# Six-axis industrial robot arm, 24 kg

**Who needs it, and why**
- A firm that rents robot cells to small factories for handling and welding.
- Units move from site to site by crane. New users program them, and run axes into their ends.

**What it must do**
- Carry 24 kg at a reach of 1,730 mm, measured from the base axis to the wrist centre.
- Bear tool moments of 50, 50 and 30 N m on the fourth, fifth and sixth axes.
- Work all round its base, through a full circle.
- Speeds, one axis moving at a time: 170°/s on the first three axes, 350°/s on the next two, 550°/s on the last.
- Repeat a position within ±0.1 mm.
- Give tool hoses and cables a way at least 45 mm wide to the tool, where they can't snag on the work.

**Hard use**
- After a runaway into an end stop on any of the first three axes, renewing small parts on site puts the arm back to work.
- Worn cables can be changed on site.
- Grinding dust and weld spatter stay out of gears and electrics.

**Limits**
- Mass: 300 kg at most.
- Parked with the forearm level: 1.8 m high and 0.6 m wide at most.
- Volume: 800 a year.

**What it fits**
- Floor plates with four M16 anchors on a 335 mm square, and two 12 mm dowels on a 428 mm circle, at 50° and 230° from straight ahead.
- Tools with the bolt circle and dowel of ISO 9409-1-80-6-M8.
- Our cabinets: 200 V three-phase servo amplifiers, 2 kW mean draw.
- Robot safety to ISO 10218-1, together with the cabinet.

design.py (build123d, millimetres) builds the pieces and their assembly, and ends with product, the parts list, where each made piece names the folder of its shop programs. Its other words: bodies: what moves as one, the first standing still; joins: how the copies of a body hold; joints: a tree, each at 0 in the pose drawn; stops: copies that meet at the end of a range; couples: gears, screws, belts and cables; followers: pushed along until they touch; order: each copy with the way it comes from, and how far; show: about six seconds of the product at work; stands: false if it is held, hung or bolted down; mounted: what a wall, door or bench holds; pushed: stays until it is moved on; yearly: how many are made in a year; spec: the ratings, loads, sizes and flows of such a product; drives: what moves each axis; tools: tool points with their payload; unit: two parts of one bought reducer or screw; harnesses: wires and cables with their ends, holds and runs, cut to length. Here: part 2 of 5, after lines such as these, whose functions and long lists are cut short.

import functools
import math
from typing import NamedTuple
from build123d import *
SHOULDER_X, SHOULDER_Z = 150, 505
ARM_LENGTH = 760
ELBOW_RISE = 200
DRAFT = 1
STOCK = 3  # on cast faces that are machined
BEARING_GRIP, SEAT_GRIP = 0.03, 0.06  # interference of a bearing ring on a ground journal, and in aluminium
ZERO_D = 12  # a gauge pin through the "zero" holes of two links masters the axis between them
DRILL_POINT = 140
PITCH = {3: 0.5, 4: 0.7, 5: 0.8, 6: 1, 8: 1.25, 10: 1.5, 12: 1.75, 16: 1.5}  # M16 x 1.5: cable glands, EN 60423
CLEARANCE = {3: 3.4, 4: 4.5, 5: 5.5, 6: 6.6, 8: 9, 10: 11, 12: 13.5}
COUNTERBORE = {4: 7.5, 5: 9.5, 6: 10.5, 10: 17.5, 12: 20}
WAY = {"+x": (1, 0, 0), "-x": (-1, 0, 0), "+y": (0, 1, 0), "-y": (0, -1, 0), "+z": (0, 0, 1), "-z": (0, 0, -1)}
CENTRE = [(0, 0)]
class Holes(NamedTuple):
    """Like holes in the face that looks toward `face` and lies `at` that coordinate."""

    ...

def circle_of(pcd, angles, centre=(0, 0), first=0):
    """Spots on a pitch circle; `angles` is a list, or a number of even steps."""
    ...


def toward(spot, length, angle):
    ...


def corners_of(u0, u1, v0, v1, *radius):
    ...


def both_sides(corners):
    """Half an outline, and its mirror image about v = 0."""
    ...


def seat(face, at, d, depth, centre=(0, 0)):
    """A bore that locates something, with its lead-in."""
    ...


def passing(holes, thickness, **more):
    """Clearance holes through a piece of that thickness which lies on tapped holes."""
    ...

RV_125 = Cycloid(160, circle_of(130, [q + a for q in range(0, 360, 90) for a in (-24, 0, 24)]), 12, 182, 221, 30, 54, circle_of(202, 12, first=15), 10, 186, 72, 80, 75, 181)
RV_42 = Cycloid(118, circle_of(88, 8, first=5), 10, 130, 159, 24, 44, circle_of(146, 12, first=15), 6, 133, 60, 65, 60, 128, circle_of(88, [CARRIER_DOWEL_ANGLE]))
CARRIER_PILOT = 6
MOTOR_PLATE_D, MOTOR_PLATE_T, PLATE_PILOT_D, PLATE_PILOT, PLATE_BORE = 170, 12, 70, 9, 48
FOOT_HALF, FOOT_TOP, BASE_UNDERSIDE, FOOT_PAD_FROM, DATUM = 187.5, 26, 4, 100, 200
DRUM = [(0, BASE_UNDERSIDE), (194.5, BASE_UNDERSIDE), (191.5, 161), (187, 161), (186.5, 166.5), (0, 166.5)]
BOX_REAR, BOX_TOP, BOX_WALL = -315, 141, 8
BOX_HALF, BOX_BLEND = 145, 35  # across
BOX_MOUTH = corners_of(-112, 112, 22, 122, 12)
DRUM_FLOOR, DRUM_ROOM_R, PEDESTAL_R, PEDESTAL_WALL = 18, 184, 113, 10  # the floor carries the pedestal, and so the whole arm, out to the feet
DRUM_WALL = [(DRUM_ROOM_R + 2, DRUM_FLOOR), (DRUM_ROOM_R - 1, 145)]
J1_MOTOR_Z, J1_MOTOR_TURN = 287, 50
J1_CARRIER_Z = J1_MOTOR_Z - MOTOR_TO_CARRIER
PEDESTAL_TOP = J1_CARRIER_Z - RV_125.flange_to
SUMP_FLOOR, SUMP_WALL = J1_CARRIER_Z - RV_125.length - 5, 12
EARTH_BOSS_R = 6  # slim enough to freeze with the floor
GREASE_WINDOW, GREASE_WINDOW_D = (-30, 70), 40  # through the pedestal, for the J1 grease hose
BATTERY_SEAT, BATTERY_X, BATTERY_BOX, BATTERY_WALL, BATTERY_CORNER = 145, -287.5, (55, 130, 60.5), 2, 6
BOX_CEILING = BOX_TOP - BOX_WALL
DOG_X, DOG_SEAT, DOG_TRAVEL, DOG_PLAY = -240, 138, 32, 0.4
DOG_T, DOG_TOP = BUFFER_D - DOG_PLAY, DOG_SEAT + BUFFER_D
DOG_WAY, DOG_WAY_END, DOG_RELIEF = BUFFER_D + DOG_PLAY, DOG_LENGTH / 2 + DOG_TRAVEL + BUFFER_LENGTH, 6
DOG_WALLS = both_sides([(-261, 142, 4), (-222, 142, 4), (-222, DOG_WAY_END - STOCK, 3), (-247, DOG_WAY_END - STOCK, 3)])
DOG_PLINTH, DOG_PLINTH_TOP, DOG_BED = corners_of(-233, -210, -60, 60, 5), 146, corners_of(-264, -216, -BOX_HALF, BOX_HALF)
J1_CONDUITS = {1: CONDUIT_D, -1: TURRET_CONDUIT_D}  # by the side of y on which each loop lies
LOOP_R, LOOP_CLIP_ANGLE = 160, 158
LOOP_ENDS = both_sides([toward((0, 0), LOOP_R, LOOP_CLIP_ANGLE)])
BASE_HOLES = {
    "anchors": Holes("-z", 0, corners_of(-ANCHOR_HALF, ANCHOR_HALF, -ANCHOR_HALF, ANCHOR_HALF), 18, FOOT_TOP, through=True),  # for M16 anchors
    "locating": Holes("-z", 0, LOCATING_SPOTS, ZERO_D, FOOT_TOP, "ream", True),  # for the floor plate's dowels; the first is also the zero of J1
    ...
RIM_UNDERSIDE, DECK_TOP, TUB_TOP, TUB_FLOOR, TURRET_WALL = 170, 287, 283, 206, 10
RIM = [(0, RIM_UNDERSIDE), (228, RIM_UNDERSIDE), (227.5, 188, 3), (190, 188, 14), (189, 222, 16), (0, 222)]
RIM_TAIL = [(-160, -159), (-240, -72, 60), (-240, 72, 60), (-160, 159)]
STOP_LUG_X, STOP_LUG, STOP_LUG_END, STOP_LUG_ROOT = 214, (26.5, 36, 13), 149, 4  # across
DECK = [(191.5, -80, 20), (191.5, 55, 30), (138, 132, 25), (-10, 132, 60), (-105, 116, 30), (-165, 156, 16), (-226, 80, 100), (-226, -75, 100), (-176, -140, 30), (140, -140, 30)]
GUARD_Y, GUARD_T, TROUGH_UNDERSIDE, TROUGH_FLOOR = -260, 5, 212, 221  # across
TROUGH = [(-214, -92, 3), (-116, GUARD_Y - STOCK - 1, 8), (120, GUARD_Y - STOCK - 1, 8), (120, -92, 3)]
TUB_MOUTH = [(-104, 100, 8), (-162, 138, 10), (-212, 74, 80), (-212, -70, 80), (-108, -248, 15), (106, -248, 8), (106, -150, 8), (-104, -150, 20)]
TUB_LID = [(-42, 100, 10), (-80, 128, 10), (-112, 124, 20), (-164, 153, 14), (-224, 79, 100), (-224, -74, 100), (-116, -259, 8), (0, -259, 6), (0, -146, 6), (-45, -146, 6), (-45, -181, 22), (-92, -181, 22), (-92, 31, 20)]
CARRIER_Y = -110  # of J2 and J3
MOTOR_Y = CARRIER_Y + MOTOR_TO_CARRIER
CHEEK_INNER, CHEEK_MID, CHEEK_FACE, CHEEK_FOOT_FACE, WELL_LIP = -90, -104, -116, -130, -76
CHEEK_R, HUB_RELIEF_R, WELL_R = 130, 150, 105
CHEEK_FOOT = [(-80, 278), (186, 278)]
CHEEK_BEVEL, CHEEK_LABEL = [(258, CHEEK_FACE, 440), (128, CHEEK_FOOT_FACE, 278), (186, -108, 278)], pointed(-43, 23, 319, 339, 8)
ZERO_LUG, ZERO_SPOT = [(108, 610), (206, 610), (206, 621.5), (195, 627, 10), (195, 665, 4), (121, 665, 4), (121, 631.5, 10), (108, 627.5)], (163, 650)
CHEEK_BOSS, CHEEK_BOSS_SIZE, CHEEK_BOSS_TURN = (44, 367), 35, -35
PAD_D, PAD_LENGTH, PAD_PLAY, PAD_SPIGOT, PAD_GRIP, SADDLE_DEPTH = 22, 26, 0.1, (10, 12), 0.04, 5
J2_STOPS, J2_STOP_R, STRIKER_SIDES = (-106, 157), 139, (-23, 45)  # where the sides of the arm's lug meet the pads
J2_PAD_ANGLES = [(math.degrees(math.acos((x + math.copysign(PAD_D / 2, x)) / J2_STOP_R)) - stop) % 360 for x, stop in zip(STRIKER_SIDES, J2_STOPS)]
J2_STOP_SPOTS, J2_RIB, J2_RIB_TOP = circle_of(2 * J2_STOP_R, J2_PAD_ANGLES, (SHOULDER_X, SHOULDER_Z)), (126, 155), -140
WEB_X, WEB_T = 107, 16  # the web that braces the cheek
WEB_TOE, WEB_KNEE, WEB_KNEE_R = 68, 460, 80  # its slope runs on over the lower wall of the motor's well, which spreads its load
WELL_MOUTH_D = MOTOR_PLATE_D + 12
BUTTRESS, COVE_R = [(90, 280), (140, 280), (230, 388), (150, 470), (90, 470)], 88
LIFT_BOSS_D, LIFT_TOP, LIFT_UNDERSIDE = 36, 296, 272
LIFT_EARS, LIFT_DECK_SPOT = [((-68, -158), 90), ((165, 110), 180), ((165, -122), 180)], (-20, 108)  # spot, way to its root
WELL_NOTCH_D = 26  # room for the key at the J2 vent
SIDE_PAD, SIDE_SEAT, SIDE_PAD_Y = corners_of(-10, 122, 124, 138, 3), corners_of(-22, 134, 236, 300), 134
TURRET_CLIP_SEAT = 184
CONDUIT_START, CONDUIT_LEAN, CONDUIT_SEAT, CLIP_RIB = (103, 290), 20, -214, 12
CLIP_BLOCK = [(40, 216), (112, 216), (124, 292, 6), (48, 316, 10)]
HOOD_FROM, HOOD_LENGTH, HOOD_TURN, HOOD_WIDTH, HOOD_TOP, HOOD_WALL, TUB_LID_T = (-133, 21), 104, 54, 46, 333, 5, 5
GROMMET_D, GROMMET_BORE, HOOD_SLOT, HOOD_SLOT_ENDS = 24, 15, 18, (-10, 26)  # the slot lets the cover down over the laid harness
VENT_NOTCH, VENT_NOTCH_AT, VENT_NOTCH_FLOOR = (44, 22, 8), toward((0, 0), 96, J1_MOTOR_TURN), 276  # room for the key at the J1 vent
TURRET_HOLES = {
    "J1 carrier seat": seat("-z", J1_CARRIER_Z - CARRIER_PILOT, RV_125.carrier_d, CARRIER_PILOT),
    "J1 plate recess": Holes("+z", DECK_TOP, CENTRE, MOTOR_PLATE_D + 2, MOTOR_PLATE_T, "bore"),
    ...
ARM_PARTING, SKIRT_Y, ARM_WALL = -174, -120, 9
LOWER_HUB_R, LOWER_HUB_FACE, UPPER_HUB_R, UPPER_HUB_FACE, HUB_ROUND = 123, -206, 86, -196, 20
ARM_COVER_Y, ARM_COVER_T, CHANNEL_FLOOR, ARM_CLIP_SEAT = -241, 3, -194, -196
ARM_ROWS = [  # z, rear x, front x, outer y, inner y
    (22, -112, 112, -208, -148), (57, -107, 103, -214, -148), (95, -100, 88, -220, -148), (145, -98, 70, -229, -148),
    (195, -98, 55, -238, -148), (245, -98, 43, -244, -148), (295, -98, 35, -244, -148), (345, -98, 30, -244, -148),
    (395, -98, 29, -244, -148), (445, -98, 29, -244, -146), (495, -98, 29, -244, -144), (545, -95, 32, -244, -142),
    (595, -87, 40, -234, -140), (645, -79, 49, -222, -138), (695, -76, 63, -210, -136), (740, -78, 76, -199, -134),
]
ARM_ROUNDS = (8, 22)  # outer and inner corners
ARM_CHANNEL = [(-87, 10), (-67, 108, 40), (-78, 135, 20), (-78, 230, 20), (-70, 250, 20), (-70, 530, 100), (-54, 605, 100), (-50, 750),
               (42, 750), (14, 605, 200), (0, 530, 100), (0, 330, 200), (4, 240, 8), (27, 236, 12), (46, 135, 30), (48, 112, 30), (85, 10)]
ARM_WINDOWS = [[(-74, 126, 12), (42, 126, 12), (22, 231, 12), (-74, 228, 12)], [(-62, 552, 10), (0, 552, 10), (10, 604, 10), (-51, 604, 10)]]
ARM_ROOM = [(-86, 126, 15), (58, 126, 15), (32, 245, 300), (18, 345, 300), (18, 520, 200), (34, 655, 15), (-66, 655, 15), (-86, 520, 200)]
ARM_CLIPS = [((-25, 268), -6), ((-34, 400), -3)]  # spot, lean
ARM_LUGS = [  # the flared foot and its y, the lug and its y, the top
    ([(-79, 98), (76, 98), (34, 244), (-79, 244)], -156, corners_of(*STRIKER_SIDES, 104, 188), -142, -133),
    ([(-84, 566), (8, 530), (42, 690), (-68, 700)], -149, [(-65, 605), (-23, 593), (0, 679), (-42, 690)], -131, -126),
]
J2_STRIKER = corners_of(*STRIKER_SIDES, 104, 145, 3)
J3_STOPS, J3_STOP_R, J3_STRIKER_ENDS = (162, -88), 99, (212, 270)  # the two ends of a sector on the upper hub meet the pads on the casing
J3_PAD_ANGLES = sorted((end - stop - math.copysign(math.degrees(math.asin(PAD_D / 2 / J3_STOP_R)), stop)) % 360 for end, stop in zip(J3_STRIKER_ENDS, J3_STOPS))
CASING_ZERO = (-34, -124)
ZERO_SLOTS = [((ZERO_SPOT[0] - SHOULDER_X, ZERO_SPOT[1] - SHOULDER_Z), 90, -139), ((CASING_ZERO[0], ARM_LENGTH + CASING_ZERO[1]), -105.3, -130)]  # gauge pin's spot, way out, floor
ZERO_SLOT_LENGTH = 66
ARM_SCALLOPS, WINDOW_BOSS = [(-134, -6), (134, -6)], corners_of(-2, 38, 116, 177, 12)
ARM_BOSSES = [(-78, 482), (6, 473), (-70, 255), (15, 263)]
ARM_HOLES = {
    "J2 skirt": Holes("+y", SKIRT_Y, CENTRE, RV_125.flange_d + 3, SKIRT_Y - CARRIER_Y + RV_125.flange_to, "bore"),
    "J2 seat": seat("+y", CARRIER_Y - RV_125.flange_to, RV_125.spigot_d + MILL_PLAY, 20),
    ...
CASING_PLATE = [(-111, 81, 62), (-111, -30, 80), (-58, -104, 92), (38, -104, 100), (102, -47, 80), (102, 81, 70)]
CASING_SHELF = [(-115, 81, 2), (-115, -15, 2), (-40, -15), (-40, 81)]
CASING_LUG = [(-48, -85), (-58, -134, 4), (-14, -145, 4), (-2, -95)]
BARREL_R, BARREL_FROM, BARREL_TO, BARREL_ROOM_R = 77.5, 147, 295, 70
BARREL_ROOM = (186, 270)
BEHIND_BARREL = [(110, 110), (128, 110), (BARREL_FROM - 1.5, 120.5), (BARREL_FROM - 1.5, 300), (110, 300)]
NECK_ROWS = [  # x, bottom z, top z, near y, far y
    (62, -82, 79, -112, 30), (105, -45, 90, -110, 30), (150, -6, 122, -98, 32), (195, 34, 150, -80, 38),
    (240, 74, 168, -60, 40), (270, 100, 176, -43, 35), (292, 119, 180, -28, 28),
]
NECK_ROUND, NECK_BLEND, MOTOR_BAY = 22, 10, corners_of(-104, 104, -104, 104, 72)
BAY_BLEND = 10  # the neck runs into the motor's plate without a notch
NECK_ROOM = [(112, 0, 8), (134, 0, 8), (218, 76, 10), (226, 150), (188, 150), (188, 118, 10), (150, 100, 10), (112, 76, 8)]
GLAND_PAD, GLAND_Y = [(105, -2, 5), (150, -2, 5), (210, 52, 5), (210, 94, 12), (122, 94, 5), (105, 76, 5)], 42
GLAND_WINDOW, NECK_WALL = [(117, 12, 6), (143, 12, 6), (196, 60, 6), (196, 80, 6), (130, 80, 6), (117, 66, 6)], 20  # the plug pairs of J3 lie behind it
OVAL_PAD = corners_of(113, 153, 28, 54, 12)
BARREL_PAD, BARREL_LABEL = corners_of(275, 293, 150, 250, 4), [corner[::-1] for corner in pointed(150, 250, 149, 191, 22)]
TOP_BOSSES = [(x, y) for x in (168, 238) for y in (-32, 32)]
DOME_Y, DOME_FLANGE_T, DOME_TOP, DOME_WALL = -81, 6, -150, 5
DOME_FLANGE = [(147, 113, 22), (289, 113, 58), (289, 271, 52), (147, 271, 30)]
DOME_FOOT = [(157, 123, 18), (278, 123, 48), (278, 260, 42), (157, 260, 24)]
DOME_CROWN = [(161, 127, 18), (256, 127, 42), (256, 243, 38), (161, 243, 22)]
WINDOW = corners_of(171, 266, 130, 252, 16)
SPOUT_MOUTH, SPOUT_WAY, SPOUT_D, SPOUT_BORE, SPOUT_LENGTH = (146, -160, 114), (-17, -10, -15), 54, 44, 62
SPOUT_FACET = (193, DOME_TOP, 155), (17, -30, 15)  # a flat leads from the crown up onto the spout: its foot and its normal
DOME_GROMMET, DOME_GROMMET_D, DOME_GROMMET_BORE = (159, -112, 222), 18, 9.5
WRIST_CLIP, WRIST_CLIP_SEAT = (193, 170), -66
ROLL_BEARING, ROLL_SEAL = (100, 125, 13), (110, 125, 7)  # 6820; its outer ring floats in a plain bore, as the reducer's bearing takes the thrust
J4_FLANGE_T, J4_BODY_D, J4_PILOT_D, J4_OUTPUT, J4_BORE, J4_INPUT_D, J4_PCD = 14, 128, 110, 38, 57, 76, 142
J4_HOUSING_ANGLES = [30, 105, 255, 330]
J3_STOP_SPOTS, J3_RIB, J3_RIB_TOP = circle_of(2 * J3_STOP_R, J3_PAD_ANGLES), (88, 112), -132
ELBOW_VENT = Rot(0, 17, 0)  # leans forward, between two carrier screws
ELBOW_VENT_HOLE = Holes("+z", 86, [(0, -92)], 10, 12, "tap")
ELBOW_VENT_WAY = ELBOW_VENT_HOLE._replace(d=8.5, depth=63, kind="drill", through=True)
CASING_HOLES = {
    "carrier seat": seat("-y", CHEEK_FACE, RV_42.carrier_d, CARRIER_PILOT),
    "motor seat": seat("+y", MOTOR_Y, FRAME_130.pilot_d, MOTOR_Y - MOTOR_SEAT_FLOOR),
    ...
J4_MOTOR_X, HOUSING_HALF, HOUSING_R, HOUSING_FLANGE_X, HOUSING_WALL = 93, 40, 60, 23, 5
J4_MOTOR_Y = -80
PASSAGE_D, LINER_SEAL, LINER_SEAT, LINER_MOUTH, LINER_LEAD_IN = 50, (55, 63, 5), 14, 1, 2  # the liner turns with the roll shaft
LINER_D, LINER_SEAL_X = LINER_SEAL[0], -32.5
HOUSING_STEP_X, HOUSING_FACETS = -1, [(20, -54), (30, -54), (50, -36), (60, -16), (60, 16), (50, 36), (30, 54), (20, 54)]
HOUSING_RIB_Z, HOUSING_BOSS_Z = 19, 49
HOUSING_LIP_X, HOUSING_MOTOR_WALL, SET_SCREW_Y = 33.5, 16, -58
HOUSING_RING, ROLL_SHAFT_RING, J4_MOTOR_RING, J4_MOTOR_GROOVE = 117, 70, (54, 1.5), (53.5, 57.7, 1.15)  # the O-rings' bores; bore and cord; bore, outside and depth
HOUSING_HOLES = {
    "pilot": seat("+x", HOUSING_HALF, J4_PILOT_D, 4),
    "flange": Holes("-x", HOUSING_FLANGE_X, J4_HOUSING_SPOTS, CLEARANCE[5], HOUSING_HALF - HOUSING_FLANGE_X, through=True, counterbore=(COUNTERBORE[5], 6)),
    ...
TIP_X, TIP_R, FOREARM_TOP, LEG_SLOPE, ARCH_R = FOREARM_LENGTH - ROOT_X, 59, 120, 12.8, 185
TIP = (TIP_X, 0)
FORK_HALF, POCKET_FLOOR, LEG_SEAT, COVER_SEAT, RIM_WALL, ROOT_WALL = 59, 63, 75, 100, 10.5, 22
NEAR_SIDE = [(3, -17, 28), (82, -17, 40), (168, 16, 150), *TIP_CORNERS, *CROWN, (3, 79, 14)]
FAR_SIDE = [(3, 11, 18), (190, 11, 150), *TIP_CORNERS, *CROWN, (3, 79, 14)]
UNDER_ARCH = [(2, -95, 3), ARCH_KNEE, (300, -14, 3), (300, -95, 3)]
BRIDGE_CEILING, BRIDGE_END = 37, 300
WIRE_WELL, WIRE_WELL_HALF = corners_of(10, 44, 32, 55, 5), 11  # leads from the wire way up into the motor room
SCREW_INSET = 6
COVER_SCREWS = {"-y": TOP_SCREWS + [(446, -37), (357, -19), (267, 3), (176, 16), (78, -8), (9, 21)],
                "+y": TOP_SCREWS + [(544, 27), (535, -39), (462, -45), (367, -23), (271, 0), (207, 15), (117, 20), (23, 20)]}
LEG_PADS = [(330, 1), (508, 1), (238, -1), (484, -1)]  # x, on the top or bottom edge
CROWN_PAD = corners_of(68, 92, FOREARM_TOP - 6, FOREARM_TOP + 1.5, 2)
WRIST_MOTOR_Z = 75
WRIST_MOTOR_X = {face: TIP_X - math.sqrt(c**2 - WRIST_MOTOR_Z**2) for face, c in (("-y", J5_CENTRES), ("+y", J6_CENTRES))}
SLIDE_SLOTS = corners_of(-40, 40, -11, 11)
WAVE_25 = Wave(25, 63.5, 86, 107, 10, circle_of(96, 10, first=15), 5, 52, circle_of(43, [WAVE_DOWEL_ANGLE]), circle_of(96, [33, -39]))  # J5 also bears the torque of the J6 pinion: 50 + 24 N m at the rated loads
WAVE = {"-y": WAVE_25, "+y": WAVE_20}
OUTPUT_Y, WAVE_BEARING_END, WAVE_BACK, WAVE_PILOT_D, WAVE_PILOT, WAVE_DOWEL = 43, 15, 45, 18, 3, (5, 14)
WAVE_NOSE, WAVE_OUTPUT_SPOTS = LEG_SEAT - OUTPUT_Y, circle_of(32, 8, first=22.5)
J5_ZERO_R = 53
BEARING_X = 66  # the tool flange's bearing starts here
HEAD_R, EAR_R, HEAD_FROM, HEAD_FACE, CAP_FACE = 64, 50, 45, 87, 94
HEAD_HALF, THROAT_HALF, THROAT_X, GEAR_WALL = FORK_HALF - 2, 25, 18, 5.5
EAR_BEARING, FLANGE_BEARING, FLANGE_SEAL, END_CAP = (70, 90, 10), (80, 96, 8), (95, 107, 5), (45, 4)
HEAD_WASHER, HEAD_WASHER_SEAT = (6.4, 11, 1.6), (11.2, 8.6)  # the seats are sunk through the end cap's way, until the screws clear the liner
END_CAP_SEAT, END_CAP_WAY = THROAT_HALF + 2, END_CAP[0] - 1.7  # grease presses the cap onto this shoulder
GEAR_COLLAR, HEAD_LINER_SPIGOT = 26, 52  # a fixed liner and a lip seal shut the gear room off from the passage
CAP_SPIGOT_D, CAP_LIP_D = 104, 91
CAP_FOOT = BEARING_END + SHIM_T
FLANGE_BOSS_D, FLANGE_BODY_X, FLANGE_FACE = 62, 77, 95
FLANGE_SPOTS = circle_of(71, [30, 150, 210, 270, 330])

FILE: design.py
HEAD_HOLES = {
    "cap seat": seat("+x", HEAD_FACE, CAP_SPIGOT_D, HEAD_FACE - CAP_FOOT + 0.2),
    "bearing seat": seat("+x", CAP_FOOT - 0.2, FLANGE_BEARING[1], CAP_FOOT - 0.2 - BEARING_X),
    "cap": Holes("+x", HEAD_FACE, circle_of(117, [40, 90, 140, 220, 270, 320]), 4, 10, "tap"),
    "collar": Holes("+x", GEAR_COLLAR + 2, CENTRE, 62, 2, "bore"),
    "liner seat": seat("+x", GEAR_COLLAR, HEAD_LINER_SPIGOT, GEAR_COLLAR - THROAT_X + 0.5)._replace(countersink=HEAD_LINER_SPIGOT + 0.6),
    "ear bearing seat": seat("+y", HEAD_HALF, EAR_BEARING[1] - SEAT_GRIP, EAR_BEARING[2]),
    "pinion room": Holes("+y", HEAD_HALF - EAR_BEARING[2], CENTRE, 82, HEAD_HALF - EAR_BEARING[2] - THROAT_HALF - GEAR_WALL, "bore"),
    "end cap seat": seat("+y", THROAT_HALF + GEAR_WALL, END_CAP[0], THROAT_HALF + GEAR_WALL - END_CAP_SEAT),
    "end cap way": Holes("+y", END_CAP_SEAT, CENTRE, END_CAP_WAY, END_CAP_SEAT - THROAT_HALF + 0.5, "bore"),
    "reducer": Holes("+y", -THROAT_HALF, WAVE_OUTPUT_SPOTS, CLEARANCE[6], OUTPUT_Y - THROAT_HALF, through=True, counterbore=HEAD_WASHER_SEAT),
    "nose recess": Holes("-y", -HEAD_HALF, CENTRE, WAVE_25.nose_d + 2, EAR_BEARING[2] + 0.5, "bore"),
    "output recess": Holes("-y", 0.5 + EAR_BEARING[2] - HEAD_HALF, CENTRE, WAVE_25.output_d + 2, HEAD_HALF - EAR_BEARING[2] - 0.5 - OUTPUT_Y, "bore"),
    "reducer pilot": seat("-y", -OUTPUT_Y, WAVE_PILOT_D, WAVE_PILOT + 1),
    "dowels": Holes("-y", -OUTPUT_Y, WAVE_25.dowel_spots, WAVE_DOWEL[0], WAVE_DOWEL[1] / 2, "ream"),
    "J5 zero": Holes("+y", HEAD_HALF, [(J5_ZERO_R, 0)], 6, 5, "ream"),
    "J6 zero": Holes("+x", HEAD_FACE, circle_of(117, [65]), 5, 8, "ream"),  # a gauge joins it to the tool flange's dowel hole
    "grease": Holes("+z", HEAD_R, [(63, 0)], 6, 20, "tap", True, (11, 0.5)),
    "vent": Holes("-z", -53, [(36, 0)], 6, 11, "tap", True, (8, 2.5)),  # opened to let old grease out
}
CAP_HOLES = Holes("+z", CAP_FACE, HEAD_HOLES["cap"].spots, CLEARANCE[4], CAP_FACE - HEAD_FACE, through=True, counterbore=(COUNTERBORE[4], 4))
CAP_GAUGE_HOLE = Holes("+z", CAP_FACE, HEAD_HOLES["J6 zero"].spots, CLEARANCE[5], CAP_FACE - HEAD_FACE, through=True)
FLANGE_HOLES = {  # bolt circle and dowel of ISO 9409-1-80-6-M8; tools centre on the boss, as the bore is the passage
    "tool": Holes("+z", FLANGE_FACE, circle_of(80, 6), 8, 10, "tap"),
    "dowel": Holes("+z", FLANGE_FACE, circle_of(80, [90]), 8, 8, "ream"),
    "wheel": Holes("+z", FLANGE_FACE, FLANGE_SPOTS, CLEARANCE[4], FLANGE_FACE - BEARING_X, through=True, counterbore=(COUNTERBORE[4], 7)),
}


# ======== Sketches and features that the pieces share

def plane(axis, at):
    """The sketch plane square to an axis; its coordinates are the other two, in the order x, y, z."""
    return {"x": Plane.YZ.offset(at), "y": Plane.XZ.offset(-at), "z": Plane.XY.offset(at)}[axis]


def outline(corners, inset=0):
    """A sketch through (u, v) or (u, v, radius), optionally moved in all round."""
    points = [Vector(c[:2]) for c in corners]
    if sum(a.cross(b).Z for a, b in zip(points, points[1:] + points[:1])) < 0:
        return outline(corners[::-1], inset)
    turns = []
    for k, corner in enumerate(corners):
        come, go = (points[k] - points[k - 1]).normalized(), (points[(k + 1) % len(points)] - points[k]).normalized()
        half = math.atan2(come.cross(go).Z, come.dot(go)) / 2
        inward = Vector(0, 0, 1).cross(come + go).normalized()
        tip = points[k] + inward * (inset / math.cos(half))
        radius = max(corner[2] - inset * math.copysign(1, half), min(corner[2], 3)) if len(corner) > 2 else 0
        reach = radius * abs(math.tan(half))
        turns.append((tip - come * reach, tip + inward * math.copysign(radius / math.cos(half) - radius, half), tip + go * reach))
    edges = []
    for before, arc in zip(turns[-1:] + turns, turns):
        edges.append(Edge.make_line(before[2], arc[0]))
        if arc[0] != arc[2]:
            edges.append(Edge.make_three_point_arc(*arc))
    return Face(Wire(edges))


def disc(d, centre=(0, 0)):
    return Pos(*centre) * Face(Wire.make_circle(d / 2))


def oblong(width, height, *radius, centre=(0, 0), turn=0):
    return Pos(*centre) * Rot(0, 0, turn) * outline(corners_of(-width / 2, width / 2, -height / 2, height / 2, *radius))


def band(inner, outer, start, end, centre=(0, 0)):
    """A part of a ring, between two radii and two angles."""
    near, far = (circle_of(2 * r, [start, (start + end) / 2, end], centre) for r in (inner, outer))
    return Face(Wire([Edge.make_line(near[0], far[0]), Edge.make_three_point_arc(*far), Edge.make_line(far[2], near[2]), Edge.make_three_point_arc(*near[::-1])]))


def prism(sketch, axis, start, end, mode=Mode.ADD):
    """Extrudes a sketch between two places on an axis."""
    extrude(plane(axis, start) * sketch, amount=end - start, dir=WAY["+" + axis], mode=mode)


def pad(sketch, axis, start, end, edge=0, draft=DRAFT, mode=Mode.ADD):
    """Extrudes a sketch with draft, and rounds its far edge."""
    solid = Solid.extrude_taper(sketch, (0, 0, abs(end - start)), draft)
    if edge:
        solid = solid.fillet(edge, solid.faces().sort_by(Axis.Z)[-1].edges())
    if (end < start) != (axis == "y"):
        solid = solid.mirror(Plane.XY)
    add(plane(axis, start) * solid, mode=mode)


def turned(profile, axis="z", centre=(0, 0), mode=Mode.ADD):
    """Revolves a profile of (radius, place on the axis) or (radius, place, corner radius)."""
    origin, along = plane(axis, 0).from_local_coords(centre), Vector(WAY["+" + axis])
    radial = Vector(0, 0, -1) if axis != "z" else Vector(-1, 0, 0)
    revolve(Plane(origin, radial, radial.cross(along)) * outline(profile), Axis(origin, along), mode=mode)


def sleeve(bore, d, start, end, mode=Mode.ADD):
    turned(corners_of(bore / 2, d / 2, start, end), mode=mode)


def stop_rib(radii, root, top, r, angles, centre=(0, 0)):
    """The curved rib, standing toward -y, between two stop pads at this radius and these angles."""
    (inner, outer), short = radii, math.degrees((PAD_D / 2 - SADDLE_DEPTH) / r)
    section = outline([(inner, -root), (outer, -root), (outer - 1, -top, 2), (inner + 1, -top, 2)])
    rib = Solid.revolve(Rot(0, 0, angles[0] + short) * (Plane.XZ * section), angles[1] - angles[0] - 2 * short, Axis.Z)
    add(plane("y", 0) * Pos(*centre) * rib)


def face_off(face, at):
    """Takes away all that stands beyond a machined face."""
    split(bisect_by=Plane(plane(face[1], at).origin, z_dir=WAY[face]), keep=Keep.BOTTOM)


def draft_off(face, at):
    """Gives an end face its draft to both sides of a parting at y = 0."""
    for side in (1, -1):
        split(bisect_by=Plane(plane(face[1], at).origin, z_dir=Vector(WAY[face]) + (0, side * math.tan(math.radians(DRAFT)), 0)), keep=Keep.BOTTOM)


def places(holes, lift=0):
    """The mouth of each hole, z pointing out of it."""
    mouths = [plane(holes.face[1], holes.at).from_local_coords(spot) for spot in holes.spots]
    return [Plane(mouth, (0, 1, 0) if holes.face[1] == "x" else (1, 0, 0), WAY[holes.face]).offset(lift).location for mouth in mouths]


def pilot_drill(holes):
    """Diameter and full depth of the drill that goes first."""
    if holes.kind == "tap":
        return round((holes.d - PITCH[holes.d]) * 20) / 20, holes.depth + (0 if holes.through else 3 * PITCH[holes.d])
    if holes.kind == "ream":
        return holes.d - 0.25, holes.depth + (0 if holes.through else 1.5)
    return holes.d, holes.depth


def drill(*patterns):
    """Cuts patterns of holes, each with its counterbore or countersink and its drill point."""
    cutters = []
    for holes in patterns:
        r, (core, deep) = holes.d / 2, pilot_drill(holes)
        mouth = [(r, 0.5)]
        if holes.counterbore:
            wide, low = holes.counterbore
            mouth = [(wide / 2, 0.5), (wide / 2, -low), (r, -low)]
        elif holes.countersink:
            mouth = [(holes.countersink / 2 + 0.5, 0.5), (r, r - holes.countersink / 2)]
        if holes.through:
            floor = [(r, -holes.depth - 0.5), (0, -holes.depth - 0.5)]
        elif holes.kind == "bore":
            floor = [(r, -holes.depth), (0, -holes.depth)]
        else:
            step = [(r, -holes.depth), (core / 2, -holes.depth)] if core < holes.d else []
            floor = [*step, (core / 2, -deep), (0, -deep - core / 2 / math.tan(math.radians(DRILL_POINT / 2)))]
        cutter = Solid.revolve(Plane.XZ * outline([(0, 0.5), *mouth, *floor]), 360, Axis.Z)
        cutters += [place * cutter for place in places(holes)]
    add(cutters, mode=Mode.SUBTRACT)


def blend(part, radius, where=lambda at: True):
    """Fillets the edges in which the last feature meets the piece."""
    fillet([edge for edge in part.edges(Select.NEW) if where(edge @ 0.5)], radius)


# ======== Base

@functools.cache
def base_body():
    with BuildPart() as body:
        turned(DRUM)
        pad(outline(both_sides([(BOX_REAR - STOCK - 2, BOX_HALF, 8), (-131, BOX_HALF, BOX_BLEND), (-104, 158), (-60, BOX_HALF)])), "z", BASE_UNDERSIDE, BOX_TOP, 4)
        blend(body, 3.5, lambda at: at.Z > BASE_UNDERSIDE + 1)
        half, datum = FOOT_HALF, DATUM + 2
        foot = [(-half, -half, 20), (-70, -half, 10), (-24, -datum, 10), (24, -datum, 10), (70, -half, 10), (half, -half, 18), (half, -162), (datum, -158, 5),
                (datum, 158, 5), (half, 162), (half, half, 18), (-half, half, 20)]
        pad(outline(foot), "z", BASE_UNDERSIDE, FOOT_TOP, 3)
        sole = FOOT_HALF - FOOT_PAD_FROM - 1
        for spot in circle_of((FOOT_PAD_FROM + sole / 2) * 2 * math.sqrt(2), 4, first=45):
            pad(oblong(sole, sole, 20, centre=spot), "z", BASE_UNDERSIDE, -STOCK, draft=3)
        pad(disc(2 * PEDESTAL_R + 4), "z", DRUM[-1][1], PEDESTAL_TOP + STOCK)
        pad(oblong(BATTERY_BOX[0] - 1, BATTERY_BOX[1] + 4, 6, centre=(BATTERY_X + 1.5, 0)), "z", BOX_TOP, BATTERY_SEAT + 2, draft=3)
        pad(outline(DOG_WALLS), "z", BOX_TOP - 4, DOG_TOP + 2)
        pad(outline(DOG_PLINTH), "z", BOX_TOP, DOG_PLINTH_TOP, 1, 3)
        pad(disc(2 * (PEDESTAL_R - PEDESTAL_WALL) + 2), "z", BASE_UNDERSIDE, SUMP_FLOOR - SUMP_WALL, 14, 1.5, Mode.SUBTRACT)
        pad(disc(RV_125.spigot_d - 2 * STOCK), "z", PEDESTAL_TOP + STOCK, SUMP_FLOOR, 4, 2, Mode.SUBTRACT)
    return body.part


@functools.cache
def base_room():
    """The ring in which the harness rolls, and the connector box"""
    with BuildPart() as room:
        lip = DRUM_ROOM_R - 5
        turned([(PEDESTAL_R + 1, DRUM_FLOOR, 10), *((*edge, 10) for edge in DRUM_WALL), (lip, 158, 10), (lip - 2, 215), (PEDESTAL_R + 1, 215), (PEDESTAL_R - 1, 160)])
        inner = BOX_HALF - BOX_WALL
        pad(outline(corners_of(BOX_REAR + 16, -110, -inner, inner, 12)), "z", DRUM_FLOOR, BOX_CEILING, 5)
        prism(disc(2 * PEDESTAL_R + 2), "z", 0, BOX_TOP, Mode.SUBTRACT)
        prism(outline(BOX_MOUTH), "x", BOX_REAR - 20, BOX_REAR + 25)
        prism(disc(GREASE_WINDOW_D, GREASE_WINDOW), "x", -PEDESTAL_R - 10, -80)
        pad(outline(DOG_BED), "z", BOX_CEILING + 1, DOG_SEAT - 15, 3, 15, Mode.SUBTRACT)
        earth = BASE_HOLES["earth"]
        (y, z), = earth.spots
        prism(outline(corners_of(y - EARTH_BOSS_R, y + EARTH_BOSS_R, 0, z + EARTH_BOSS_R, EARTH_BOSS_R - 1)), "x", earth.at, earth.at + 20, Mode.SUBTRACT)
    return room.part


def make_base():
    with BuildPart() as base:
        add(base_body())
        add(base_room(), mode=Mode.SUBTRACT)
        face_off("-z", 0)
        face_off("+z", PEDESTAL_TOP)
        face_off("-x", BOX_REAR)
        face_off("+x", DATUM)
        face_off("-y", -DATUM)
        prism(oblong(BATTERY_BOX[0] + 1, 2 * BOX_HALF, centre=(BATTERY_X, 0)), "z", BATTERY_SEAT, RIM_UNDERSIDE, Mode.SUBTRACT)
        prism(outline(DOG_WALLS), "z", DOG_TOP, RIM_UNDERSIDE, Mode.SUBTRACT)
        with BuildSketch(Plane((DOG_X, 0, DOG_SEAT))):
            Rectangle(DOG_WAY, 2 * DOG_WAY_END)
            with Locations(both_sides([(0, DOG_WAY_END - DOG_RELIEF / 2)])):
                SlotCenterToCenter(DOG_WAY, DOG_RELIEF)
        extrude(amount=DOG_TOP - DOG_SEAT, mode=Mode.SUBTRACT)
        drill(*BASE_HOLES.values())
    return base.part


# ======== Turret

def cheek_outline():
    """From the deck up both tangents and over the shoulder ring."""
    hub, ends = Vector(SHOULDER_X, SHOULDER_Z), []
    for foot, turn in zip(CHEEK_FOOT, (-1, 1)):
        reach = Vector(foot) - hub
        ends.append(hub + reach.normalized().rotate(Axis.Z, turn * math.degrees(math.acos(CHEEK_R / reach.length))) * CHEEK_R)
    rear, front = CHEEK_FOOT
    return Face(Wire([Edge.make_line(rear, front), Edge.make_line(front, ends[1]), Edge.make_three_point_arc(ends[1], hub + (0, CHEEK_R), ends[0]), Edge.make_line(ends[0], rear)]))


def braced_well():
    """The ring round the J2 motor and the web under it, in one flowing outline."""
    foot, top = CHEEK_FOOT[0][1] + 4, SHOULDER_Z + CHEEK_R
    with BuildPart() as well:
        with BuildSketch(plane("y", CHEEK_MID)) as keyhole:
            add([disc(2 * WELL_R + 1, (SHOULDER_X, SHOULDER_Z)), outline(corners_of(WEB_X - WEB_T / 2, WEB_X + WEB_T / 2, foot, SHOULDER_Z))])
            fillet(keyhole.vertices().filter_by_position(Axis.Y, foot + 1, SHOULDER_Z - 1), 14)
        extrude(amount=CHEEK_MID - WEB_TOE)
        prism(outline([(CHEEK_MID, foot), (WEB_TOE, foot), (WELL_LIP, WEB_KNEE, WEB_KNEE_R), (WELL_LIP, top), (CHEEK_MID, top)]), "x", 0, 2 * SHOULDER_X, Mode.INTERSECT)
        fillet([edge for face in well.faces() if face.normal_at().Y > 0.1 for edge in face.edges() if abs((edge @ 0).Z - (edge @ 0.5).Z) > 0.01], 6)
    return well.part


def cheek_buttress():
    """The cove from the deck up into the cheek, with the web and the well blended onto it."""
    foot, top = CHEEK_FOOT[0][1], SHOULDER_Z + CHEEK_R
    with BuildPart() as buttress:
        prism(outline([(CHEEK_MID - 1, foot), (WEB_TOE + 5, foot), (WEB_TOE + 5, DECK_TOP), (CHEEK_INNER, DECK_TOP, COVE_R), (CHEEK_INNER, top), (CHEEK_MID - 1, top)]), "x", 0, 2 * SHOULDER_X)
        add(braced_well())
        blend(buttress, 6)
        prism(outline(BUTTRESS) + disc(2 * WELL_R + 20, (SHOULDER_X, SHOULDER_Z)), "y", CHEEK_MID, WEB_TOE + 5, Mode.INTERSECT)
    return buttress.part


@functools.cache
def turret_cheek():
    hub, foot = (SHOULDER_X, SHOULDER_Z), CHEEK_FOOT[0][1]
    with BuildPart() as cheek:
        prism(cheek_outline(), "y", CHEEK_FOOT_FACE, CHEEK_INNER)
        fillet([edge for face in cheek.faces().filter_by(Axis.Y) for edge in face.edges() if (edge @ 0.5).Z > foot + 1], 6)
        relief = CHEEK_FACE + 1
        turned([(0, relief), (HUB_RELIEF_R, relief, 8), (HUB_RELIEF_R + 20, relief - 20), (0, relief - 20)], "y", hub, Mode.SUBTRACT)
        tip, heel, toe = map(Vector, CHEEK_BEVEL)
        split(bisect_by=Plane(tip, z_dir=(heel - tip).cross(toe - tip)), keep=Keep.BOTTOM)
        stop_rib(J2_RIB, relief + 1, J2_RIB_TOP, J2_STOP_R, J2_PAD_ANGLES, hub)
        blend(cheek, 3)
        pad(outline(CHEEK_LABEL), "y", CHEEK_FOOT_FACE, CHEEK_FOOT_FACE - 1.5, draft=20)
        pad(oblong(CHEEK_BOSS_SIZE, CHEEK_BOSS_SIZE, 9, centre=CHEEK_BOSS, turn=CHEEK_BOSS_TURN), "y", CHEEK_FACE, CHEEK_FOOT_FACE - 5, 2, 3)
        pad(disc(RV_125.body_d, hub), "y", relief, CHEEK_FACE, draft=3)
        add(cheek_buttress())
        pad(disc(WELL_MOUTH_D, hub), "y", 0, WELL_LIP, mode=Mode.SUBTRACT)
        prism(disc(WELL_NOTCH_D, (WELL_LIP + 5, SHOULDER_Z)), "x", SHOULDER_X - WELL_R - 5, SHOULDER_X - MOTOR_PLATE_D / 2, Mode.SUBTRACT)
        prism(disc(PLATE_PILOT_D - 5, hub), "y", CHEEK_FOOT_FACE, 0, Mode.SUBTRACT)
        prism(outline(ZERO_LUG), "y", relief + 2, CHEEK_INNER - 2)
        pad(disc(28, ZERO_SPOT), "y", CHEEK_INNER - 2, TURRET_HOLES["J2 zero"].at, 2, 3)
    return cheek.part


def stop_lug():
    """The lug that meets the dog of J1, with its root blended into the rim."""
    with BuildPart() as lug:
        prism(disc(60, (STOP_LUG_X, 0)), "z", RIM_UNDERSIDE, RIM_UNDERSIDE + 2)
        pad(oblong(*STOP_LUG, centre=(STOP_LUG_X, 0)), "z", RIM_UNDERSIDE, STOP_LUG_END, 1)
        fillet(lug.faces().filter_by(Axis.Z).sort_by(Axis.Z)[1].inner_wires()[0].edges(), STOP_LUG_ROOT)
        prism(disc(2 * RIM[1][0]), "z", STOP_LUG_END, RIM_UNDERSIDE, Mode.INTERSECT)
    return lug.part


@functools.cache
def lifting_ear(spot, root):
    with BuildPart() as ear:
        pad(oblong(LIFT_BOSS_D + 16, LIFT_BOSS_D, LIFT_BOSS_D / 2 - 1, centre=toward(spot, 8, root), turn=root), "z", LIFT_UNDERSIDE, LIFT_TOP, 1.5)
    return ear.part


@functools.cache
def turret_body():
    with BuildPart() as body:
        turned(RIM)
        pad(outline(RIM_TAIL), "z", RIM_UNDERSIDE, 186, 3, 2)
        pad(outline(RIM_TAIL, 3), "z", 185, 196, draft=55)
        add(stop_lug())
        pad(outline(DECK), "z", 184, DECK_TOP, 3)
        pad(outline(TROUGH), "z", TROUGH_UNDERSIDE, DECK_TOP - 1)
        pad(outline(SIDE_PAD), "z", 200, DECK_TOP)
        add(turret_cheek())
        add([lifting_ear(*ear) for ear in LIFT_EARS])
        pad(disc(LIFT_BOSS_D, LIFT_DECK_SPOT), "z", DECK_TOP - 1, LIFT_TOP, 1.5, 10)
        prism(outline(CLIP_BLOCK), "y", CONDUIT_SEAT, CONDUIT_SEAT + CLIP_RIB)
        pad(disc(MOTOR_PLATE_D - 4), "z", DECK_TOP, DECK_TOP - MOTOR_PLATE_T + STOCK, draft=3, mode=Mode.SUBTRACT)
        pad(oblong(*VENT_NOTCH, centre=VENT_NOTCH_AT, turn=J1_MOTOR_TURN), "z", DECK_TOP, VENT_NOTCH_FLOOR, 3, 3, Mode.SUBTRACT)
    return body.part

@functools.cache
def turret_room():
    """The bell over the J1 reducer, the tub and the trough"""
    ceiling, boss = DECK_TOP - 14, J1_CARRIER_Z - CARRIER_PILOT - STOCK
    with BuildPart() as room:
        turned([(0, 140), (180, 140), (178, 212, 10), (0, 212)])
        pad(outline(DECK, TURRET_WALL + 4), "z", TUB_FLOOR, ceiling, 2)
        prism(outline(TUB_MOUTH), "z", TROUGH_FLOOR, DECK_TOP + 20)
        prism(outline(corners_of(80, 140, 268, DECK_TOP + 20, 6)), "y", GUARD_Y - 20, CONDUIT_SEAT)
        prism(outline(corners_of(-60, 100, 226, DECK_TOP + 20, 8)), "y", GUARD_Y - 20, GUARD_Y + 20)
        pad(disc(RV_125.body_d + 14), "z", ceiling + 1, boss, 4, 10, Mode.SUBTRACT)
        pad(disc(VENT_NOTCH[0] + 12, VENT_NOTCH_AT), "z", ceiling + 1, VENT_NOTCH_FLOOR - TURRET_WALL, 3, 10, Mode.SUBTRACT)
        prism(outline(CLIP_BLOCK), "y", CONDUIT_SEAT, CONDUIT_SEAT + CLIP_RIB, Mode.SUBTRACT)
        pad(disc(LIFT_BOSS_D - 6, LIFT_DECK_SPOT), "z", ceiling + 1, ceiling - 11, 3, 10, Mode.SUBTRACT)
        add(lifting_ear(*LIFT_EARS[0]), mode=Mode.SUBTRACT)
        pad(disc(16, TURRET_HOLES["guard"].spots[0]), "y", GUARD_Y, GUARD_Y + 20, 3, mode=Mode.SUBTRACT)
        for spot, side in zip(LOOP_ENDS, J1_CONDUITS):
            shelf = oblong(64, 24, 8, centre=spot, turn=side * LOOP_CLIP_ANGLE)
            prism(shelf, "z", TURRET_CLIP_SEAT - TURRET_HOLES["trunk clip"].depth, TURRET_CLIP_SEAT, Mode.SUBTRACT)
        prism(disc(PLATE_PILOT_D - 5), "z", boss - 1, DECK_TOP + 20)
    return room.part


def make_turret():
    with BuildPart() as turret:
        add(turret_body())
        add(turret_room(), mode=Mode.SUBTRACT)
        boss = J1_CARRIER_Z - CARRIER_PILOT
        prism(disc(RV_125.body_d + 20), "z", boss - STOCK, boss, Mode.SUBTRACT)
        prism(outline(TUB_LID, -3), "z", TUB_TOP, DECK_TOP + 1, Mode.SUBTRACT)
        face_off("-y", GUARD_Y)
        prism(outline(SIDE_SEAT), "y", SIDE_PAD_Y, SIDE_PAD_Y + 10, Mode.SUBTRACT)
        drill(*TURRET_HOLES.values())
    return turret.part


HOOD = Pos(*HOOD_FROM) * Rot(0, 0, HOOD_TURN)
HOOD_AXIS_Z = HOOD_TOP - HOOD_WIDTH / 2


def hood_shape(wall):
    """The round-topped cable hood, or the room inside it."""
    half, foot = HOOD_WIDTH / 2 - wall, TUB_TOP - 2 if wall else TUB_TOP + 1
    with BuildPart() as hood:
        prism(outline([(-half - 1, foot), (half + 1, foot), (half - 1, HOOD_TOP - wall, half - 1), (1 - half, HOOD_TOP - wall, half - 1)]), "x", -5, HOOD_LENGTH + 5)
        pad(outline(corners_of(wall - 1, HOOD_LENGTH - wall + 1, -40, 40)), "z", foot, HOOD_TOP + 1, draft=2, mode=Mode.INTERSECT)
    return HOOD * hood.part


@functools.cache
def tub_cover_casting():
    with BuildPart() as casting:
        pad(outline(TUB_LID), "z", TUB_TOP - 2, TUB_TOP + TUB_LID_T, 1.5, 2)
        add(hood_shape(0))
        add(hood_shape(HOOD_WALL), mode=Mode.SUBTRACT)
    return casting.part


def make_tub_cover():
    with BuildPart() as cover:
        add(tub_cover_casting())
        face_off("-z", TUB_TOP)
        with Locations(HOOD * Pos(HOOD_LENGTH / 2, 0, HOOD_AXIS_Z) * Rot(0, 90, 0)):
            Cylinder(GROMMET_D / 2, HOOD_LENGTH + 10, mode=Mode.SUBTRACT)
        with BuildSketch(Plane(HOOD * Pos(HOOD_LENGTH + sum(HOOD_SLOT_ENDS) / 2, 0, TUB_TOP))):
            SlotCenterToCenter(HOOD_SLOT_ENDS[1] - HOOD_SLOT_ENDS[0], HOOD_SLOT)
        extrude(amount=HOOD_AXIS_Z - TUB_TOP, mode=Mode.SUBTRACT)
        drill(passing(TURRET_HOLES["lid"], TUB_LID_T))
    return cover.part


# ======== Lower arm

def arm_section(z, rear, front, outer, inner):
    """Widest at the parting, with round corners."""
    near, far = ((abs(y - ARM_PARTING) * math.tan(math.radians(1.5 * DRAFT))) for y in (outer, inner))
    small, large = ARM_ROUNDS
    corners = [(rear + near, outer, small), (front - near, outer, small), (front, ARM_PARTING), (front - far, inner, large), (rear + far, inner, large), (rear, ARM_PARTING)]
    return plane("z", z) * outline(corners)


@functools.cache
def arm_body():
    hubs = ((RV_125, 0, LOWER_HUB_R, LOWER_HUB_FACE), (RV_42, ARM_LENGTH, UPPER_HUB_R, UPPER_HUB_FACE))
    with BuildPart() as body:
        loft([arm_section(*row) for row in ARM_ROWS])
        pad(outline(ARM_CHANNEL), "y", ARM_COVER_Y - 8, CHANNEL_FLOOR, 4, 1.5, Mode.SUBTRACT)
        for foot, root, lug, neck, top in ARM_LUGS:
            foot, lug = (outline([(*corner, 3) for corner in corners]) for corners in (foot, lug))
            loft([plane("y", root) * foot, plane("y", neck) * lug], ruled=True)
            pad(lug, "y", neck, top)
        pad(outline(J2_STRIKER, 0.2), "y", ARM_LUGS[0][-1], SKIRT_Y + STOCK)
        pad(band(UPPER_HUB_R - 4, J3_STOP_R + PAD_D / 2, *J3_STRIKER_ENDS, (0, ARM_LENGTH)), "y", ARM_PARTING, SKIRT_Y + STOCK)
        for spot in ARM_BOSSES:
            pad(disc(21, spot), "y", ARM_PARTING + 10, -142, 1.5, 3)
        for (x, z), lean in ARM_CLIPS:
            pad(oblong(46, 22, 6, centre=(x - 12, z), turn=-lean), "y", CHANNEL_FLOOR + 1, ARM_CLIP_SEAT, draft=10)
        for unit, z, r, face in hubs:
            turned([(0, face), (r - 1, face, HUB_ROUND), (r, ARM_PARTING), (r - 1, SKIRT_Y + STOCK), (0, SKIRT_Y + STOCK)], "y", (0, z))
            skirt, spigot, ledge = unit.flange_d / 2 - STOCK, unit.spigot_d / 2 - STOCK, CARRIER_Y - unit.flange_to + STOCK
            floor = face + ARM_HOLES["J2 grease"].depth
            turned([(0, floor), (spigot - 1, floor, 4), (spigot, ledge), (skirt, ledge, 3), (skirt + 1.5, SKIRT_Y + 8), (0, SKIRT_Y + 8)], "y", (0, z), Mode.SUBTRACT)
        for spot in ARM_SCALLOPS:
            pad(disc(70, spot), "y", LOWER_HUB_FACE - 1, LOWER_HUB_FACE + 22, draft=45, mode=Mode.SUBTRACT)
    return body.part


@functools.cache
def arm_room():
    """The closed box under the conduit's channel, open through a window at each end"""
    with BuildPart() as room:
        prism(outline(ARM_ROOM), "y", CHANNEL_FLOOR + ARM_WALL, ARM_ROWS[0][4] - ARM_WALL)
        fillet(room.faces().sort_by(Axis.Y)[-1].edges(), 12)
        for window in ARM_WINDOWS:
            pad(outline(window), "y", ARM_PARTING - 2, ARM_COVER_Y - 20, draft=1.5)
        pad(outline(WINDOW_BOSS), "y", ARM_ROWS[0][4] - ARM_WALL + 1, ARM_PARTING + 4, 3, 5, Mode.SUBTRACT)
    return room.part


def make_lower_arm():
    with BuildPart() as arm:
        add(arm_body())
        add(arm_room(), mode=Mode.SUBTRACT)
        face_off("+y", SKIRT_Y)
        face_off("-y", ARM_COVER_Y)
        for spot, out, floor in ZERO_SLOTS:
            with BuildSketch(plane("y", floor)):
                with Locations(toward(spot, (ZERO_SLOT_LENGTH - ZERO_D) / 2 - 1, out)):
                    SlotOverall(ZERO_SLOT_LENGTH, ZERO_D, rotation=out)
            extrude(amount=floor - SKIRT_Y, mode=Mode.SUBTRACT)
        drill(*ARM_HOLES.values())
    return arm.part


# ======== Elbow casing and its covers

def neck_section(x, bottom, top, near, far):
    lean = math.tan(math.radians(2 * DRAFT))
    corners = [(near, bottom - near * lean, NECK_ROUND), (0, bottom), (far, bottom + far * lean, NECK_ROUND), (far, top - far * lean, NECK_ROUND), (0, top), (near, top + near * lean, NECK_ROUND)]
    return plane("x", x) * outline(corners)


@functools.cache
def casing_body():
    barrel, end = (0, ELBOW_RISE), NECK_ROWS[-1][0]
    with BuildPart() as mouth:
        turned(corners_of(0, BARREL_R, end - 1, BARREL_TO + STOCK + 1), "x", barrel)
        draft_off("+x", BARREL_TO + STOCK)
    with BuildPart() as body:
        loft([neck_section(*row) for row in NECK_ROWS])
        turned(corners_of(0, BARREL_R, BEHIND_BARREL[0][0] + 10, end), "x", barrel)
        blend(body, NECK_BLEND, lambda at: at.X < end - 1)
        for side in (1, -1):
            pad(outline(BEHIND_BARREL), "y", side * (BARREL_R + 8), 0, mode=Mode.SUBTRACT)
        pad(outline(GLAND_PAD), "y", 2, GLAND_Y + 2)
        pad(outline(OVAL_PAD), "y", -85, -111, 2, 3)
        pad(outline(MOTOR_BAY), "y", GLAND_Y + 10, MOTOR_Y + STOCK, BAY_BLEND, mode=Mode.SUBTRACT)
        pad(outline(CASING_PLATE), "y", MOTOR_Y + STOCK, CHEEK_FACE + 2, 5)
        pad(outline(CASING_SHELF, 0.5), "y", MOTOR_Y - 6, CHEEK_FACE + 8)
        pad(oblong(24, 16, 3, centre=(-90, -40)), "y", MOTOR_Y - 10, CHEEK_FACE + 10)
        pad(outline(CASING_LUG), "y", MOTOR_Y - 20, CHEEK_FACE + 4)
        pad(disc(28, CASING_ZERO), "y", MOTOR_Y - 21, CASING_HOLES["zero"].at, 2, 3)
        pad(disc(24, CASING_HOLES["fixture"].spots[1]), "y", MOTOR_Y - 20, CHEEK_FACE + 1, 2)
        pad(disc(RV_42.body_d + 6), "y", CHEEK_FACE + 3, CHEEK_FACE - STOCK, draft=3)
        for spot in J3_STOP_SPOTS:
            pad(disc(PAD_D + 10, spot), "y", MOTOR_Y - 1, CHEEK_FACE + 1, 2)
        stop_rib(J3_RIB, MOTOR_Y - 10, J3_RIB_TOP, J3_STOP_R, J3_PAD_ANGLES)
        add(mouth.part)
        with Locations(ELBOW_VENT):
            pad(disc(20, ELBOW_VENT_HOLE.spots[0]), "z", 74, ELBOW_VENT_HOLE.at, draft=3)
            pad(disc(22, ELBOW_VENT_HOLE.spots[0]), "z", ELBOW_VENT_HOLE.at + 6, ELBOW_VENT_HOLE.at, draft=10, mode=Mode.SUBTRACT)
        pad(outline(DOME_FLANGE, -1.5), "y", -2, DOME_Y - STOCK)
        pad(outline(BARREL_PAD), "y", BARREL_R - 24, BARREL_R + 1, draft=5)
        pad(outline(BARREL_LABEL), "y", BARREL_R - 20, BARREL_R + 1, draft=20)
        top = CASING_HOLES["equipment"].at
        for spot in TOP_BOSSES:
            turned([(0, top), (13.5, top, 1), (14.5, top - 8, 12), (20.5, top - 18, 6), (21, top - 30), (0, top - 30)], "z", spot)
    return body.part


@functools.cache
def casing_room():
    """The barrel's bore, the side window and the hollow neck"""
    start, end = BARREL_ROOM
    with BuildPart() as room:
        prism(outline(WINDOW), "y", DOME_Y - 25, -30)
        prism(outline(corners_of(BARREL_FROM, start + 1, 100, 300)), "y", WRIST_CLIP_SEAT, 0, Mode.SUBTRACT)
        rear, front = J4_BODY_D / 2 - STOCK, ROLL_BEARING[1] / 2 - 4
        turned([(0, BARREL_FROM - 30), (rear, BARREL_FROM - 30), (rear, start), (BARREL_ROOM_R, start, 4), (BARREL_ROOM_R, end, 4), (front + 6, end), (front, end + 6), (front, BARREL_TO + 30), (0, BARREL_TO + 30)], "x", (0, ELBOW_RISE))
        prism(outline(NECK_ROOM), "y", -56, GLAND_Y - NECK_WALL)
        pad(outline(GLAND_WINDOW), "y", 0, GLAND_Y + 20)
    return room.part


def make_elbow_casing():
    with BuildPart() as casing:
        add(casing_body())
        add(casing_room(), mode=Mode.SUBTRACT)
        prism(disc(RV_42.flange_d), "y", CHEEK_FACE - STOCK, CHEEK_FACE, Mode.SUBTRACT)
        face_off("+x", BARREL_TO)
        prism(disc(2 * BARREL_R + 6, (0, ELBOW_RISE)), "x", BARREL_FROM - 40, BARREL_FROM, Mode.SUBTRACT)
        prism(disc(MOTOR_PLATE_D), "y", MOTOR_Y, MOTOR_Y + 10, Mode.SUBTRACT)
        prism(outline(DOME_FLANGE, -3), "y", DOME_Y - 30, DOME_Y, Mode.SUBTRACT)
        prism(outline(GLAND_PAD, -1), "y", GLAND_Y, GLAND_Y + STOCK, Mode.SUBTRACT)
        drill(*CASING_HOLES.values())
        with Locations(ELBOW_VENT):
            drill(ELBOW_VENT_WAY)
            drill(ELBOW_VENT_HOLE)
    return casing.part


SPOUT = Plane(SPOUT_MOUTH, z_dir=SPOUT_WAY)


@functools.cache
def dome_shape(wall):
    """The dome with the conduit's spout, or the room inside them."""
    with BuildPart() as spout:
        with Locations(SPOUT.offset(25 if wall else 0)):
            Cylinder(SPOUT_D / 2 - (wall + 2 if wall else 0), SPOUT_LENGTH + (25 if wall else 0), align=(Align.CENTER, Align.CENTER, Align.MAX))
        split(bisect_by=Plane(SPOUT_FACET[0], z_dir=SPOUT_FACET[1]).offset(-wall), keep=Keep.BOTTOM)
    with BuildPart() as dome:
        loft([plane("y", DOME_Y + (2 if wall else -2)) * outline(DOME_FOOT, wall), plane("y", DOME_TOP + wall) * outline(DOME_CROWN, wall)], ruled=True)
        fillet(dome.faces().sort_by(Axis.Y)[0].edges(), 15 - wall)
        add(spout.part)
        if not wall:
            pad(outline(DOME_FLANGE), "y", DOME_Y + 2, DOME_Y - DOME_FLANGE_T, 1, 2)
    return dome.part


def make_entry_cover():
    with BuildPart() as cover:
        add(dome_shape(0))
        add(dome_shape(DOME_WALL), mode=Mode.SUBTRACT)
        face_off("+y", DOME_Y)
        with Locations(SPOUT):
            Cylinder(SPOUT_BORE / 2, 14, align=(Align.CENTER, Align.CENTER, Align.MAX), mode=Mode.SUBTRACT)
        drill(passing(CASING_HOLES["dome"], DOME_FLANGE_T), Holes("-x", DOME_GROMMET[0] - 1, [DOME_GROMMET[1:]], DOME_GROMMET_D, DOME_WALL + 2, through=True))
    return cover.part


def housing_outline(r):
    side = J4_MOTOR_Y - 30
    return outline([(side, -r, 20), (r, -r, r - 1), (r, r, r - 1), (side, r, 20)])


@functools.cache
def gear_housing_casting():
    front, rear, flange = HOUSING_HALF + 2, -HOUSING_HALF, HOUSING_HOLES["flange"]
    with BuildPart() as casting:
        side = J4_MOTOR_Y - STOCK
        pad(housing_outline(HOUSING_R + 1.5), "x", front, HOUSING_STEP_X, 1)
        pad(housing_outline(HOUSING_R - 0.5), "x", HOUSING_STEP_X, rear, 17)
        prism(outline([(front + 1, side - 1), (rear - 1, side + 1), (rear - 1, side - 40), (front + 1, side - 40)]), "z", -BARREL_R, BARREL_R, Mode.SUBTRACT)
        pad(disc(2 * BARREL_R), "x", front, flange.at, 1.5)
        turned([(0, flange.at + 1), (BARREL_R - 4, flange.at + 1), (HOUSING_R + 2.5, flange.at - 9, 10), (HOUSING_R - 1, 2), (0, 2)], "x")
        pad(outline(HOUSING_FACETS), "x", flange.at, rear + 4)
        for end in (1, -1):
            pad(oblong(10, 7, 2, centre=(HOUSING_R - 2, end * HOUSING_RIB_Z)), "x", flange.at, rear + 1)
            pad(oblong(24, 21, 2, centre=(32, end * HOUSING_BOSS_Z)), "x", flange.at + 1, 4, 1.5)
        pad(oblong(30, 24, 5, centre=(51, HOUSING_HOLES["vent"].spots[0][1])), "x", flange.at + 1, -2, 3)
        for angle in J4_HOUSING_ANGLES:
            pad(oblong(30, 13, 6, centre=toward((0, 0), J4_PCD / 2 + 9, angle), turn=angle), "x", 8, flange.at + flange.counterbore[1] - 1.5, mode=Mode.SUBTRACT)
    return casting.part


@functools.cache
def gear_room():
    """The oil bath; its mouth is round, so that one O-ring shuts it"""
    r, side, floor = HOUSING_R - 7, J4_MOTOR_Y + HOUSING_MOTOR_WALL, HOUSING_WALL - HOUSING_HALF
    with BuildPart() as room:
        pad(outline(both_sides([(side, 32, 14), (-40, r, 20), (r, r, r - 1)])), "x", HOUSING_LIP_X, floor, 11, 1.5)
        prism(disc(J4_PILOT_D - 2 * STOCK), "x", HOUSING_LIP_X, HOUSING_HALF + 25)
        pad(disc(LINER_SEAL[1] + 15), "x", floor - 1, LINER_SEAL_X, draft=40, mode=Mode.SUBTRACT)
    return room.part


def make_gear_housing():
    with BuildPart() as housing:
        add(gear_housing_casting())
        add(gear_room(), mode=Mode.SUBTRACT)
        face_off("+x", HOUSING_HALF)
        face_off("-y", J4_MOTOR_Y)
        bore, d, depth = J4_MOTOR_GROOVE
        turned(corners_of(bore / 2, d / 2, J4_MOTOR_Y, J4_MOTOR_Y + depth), "y", mode=Mode.SUBTRACT)
        drill(*HOUSING_HOLES.values())
    return housing.part


# ======== Forearm and its covers

SIDES = {"-y": NEAR_SIDE, "+y": FAR_SIDE}


@functools.cache
def leg_holes(face):
    """What is machined in one side of the forearm."""
    sign, track = sum(WAY[face]), outline(SIDES[face], SCREW_INSET).outer_wire()
    screws = [tuple(track.closest_points(Vertex(*spot, 0))[0])[:2] for spot in COVER_SCREWS[face]]
    return {
        "reducer pocket": Holes(face, sign * COVER_SEAT, [TIP], WAVE[face].flange_d + 0.6, COVER_SEAT - LEG_SEAT, "bore"),
        "reducer seat": seat(face, sign * LEG_SEAT, WAVE[face].nose_d, LEG_SEAT - FORK_HALF + 1, TIP),
        "reducer": Holes(face, sign * LEG_SEAT, [(TIP_X + x, z) for x, z in WAVE[face].case_spots], WAVE[face].case_screw, LEG_SEAT - FORK_HALF, "tap", True),
        "slide": Holes(face, sign * LEG_SEAT, [(WRIST_MOTOR_X[face] + x, WRIST_MOTOR_Z + z) for x, z in SLIDE_SLOTS], 5, 13, "tap"),
        "cover": Holes(face, sign * COVER_SEAT, screws, 4, 9, "tap"),
    }


def slide_pads(face):
    return [oblong(18, 38, 5, centre=(WRIST_MOTOR_X[face] + x, WRIST_MOTOR_Z)) for x in (-41, 41)]


@functools.cache
def forearm_body():
    with BuildPart() as body:
        turned(corners_of(0, BARREL_R, -STOCK - 1, 200), "x")
        draft_off("-x", -STOCK)
        for sign in (1, -1):
            pad(outline(UNDER_ARCH, -1), "y", sign * COVER_SEAT, 0, mode=Mode.SUBTRACT)
        for face, side in SIDES.items():
            sign = sum(WAY[face])
            pad(outline(side), "y", 0, sign * (COVER_SEAT + STOCK))
            pad(outline(CROWN_PAD), "y", 0, sign * 30)
            for x, edge in LEG_PADS:
                z = (TIP_X - x) * math.tan(math.radians(LEG_SLOPE)) + edge * (TIP_R - 1)
                pad(oblong(22, 12, 3, centre=(x, z), turn=-LEG_SLOPE), "y", sign * (FORK_HALF - 2), sign * (COVER_SEAT - 8))
            pad(outline(side, RIM_WALL), "y", sign * (COVER_SEAT + STOCK), sign * POCKET_FLOOR, 2, mode=Mode.SUBTRACT)
            for land in [disc(2 * TIP_R - RIM_WALL, TIP), *slide_pads(face)]:
                pad(land, "y", sign * (POCKET_FLOOR - 1), sign * (LEG_SEAT + 2), draft=3)
            pad(disc(WAVE[face].nose_d - 2 * STOCK, TIP), "y", sign * (LEG_SEAT + 2), sign * (FORK_HALF - 1), draft=3, mode=Mode.SUBTRACT)
    return body.part


@functools.cache
def fork_gap():
    """The tool lines' way under the bridge and between the legs"""
    with BuildPart() as gap:
        prism(outline([(-FORK_HALF, -FORK_HALF, FORK_HALF - 1), (FORK_HALF, -FORK_HALF, FORK_HALF - 1), (FORK_HALF, 140), (-FORK_HALF, 140)]), "x", ROOT_WALL, 120)
        prism(outline(corners_of(120, TIP_X + 85, -85, 140)), "y", -FORK_HALF, FORK_HALF)
        prism(outline([(0, BRIDGE_CEILING), (BRIDGE_END - 10, BRIDGE_CEILING, 14), (BRIDGE_END, 150), (0, 150)]), "y", -COVER_SEAT, COVER_SEAT, Mode.SUBTRACT)
        prism(outline(WIRE_WELL, -5), "y", -WIRE_WELL_HALF - 5, WIRE_WELL_HALF + 5, Mode.SUBTRACT)
    return gap.part
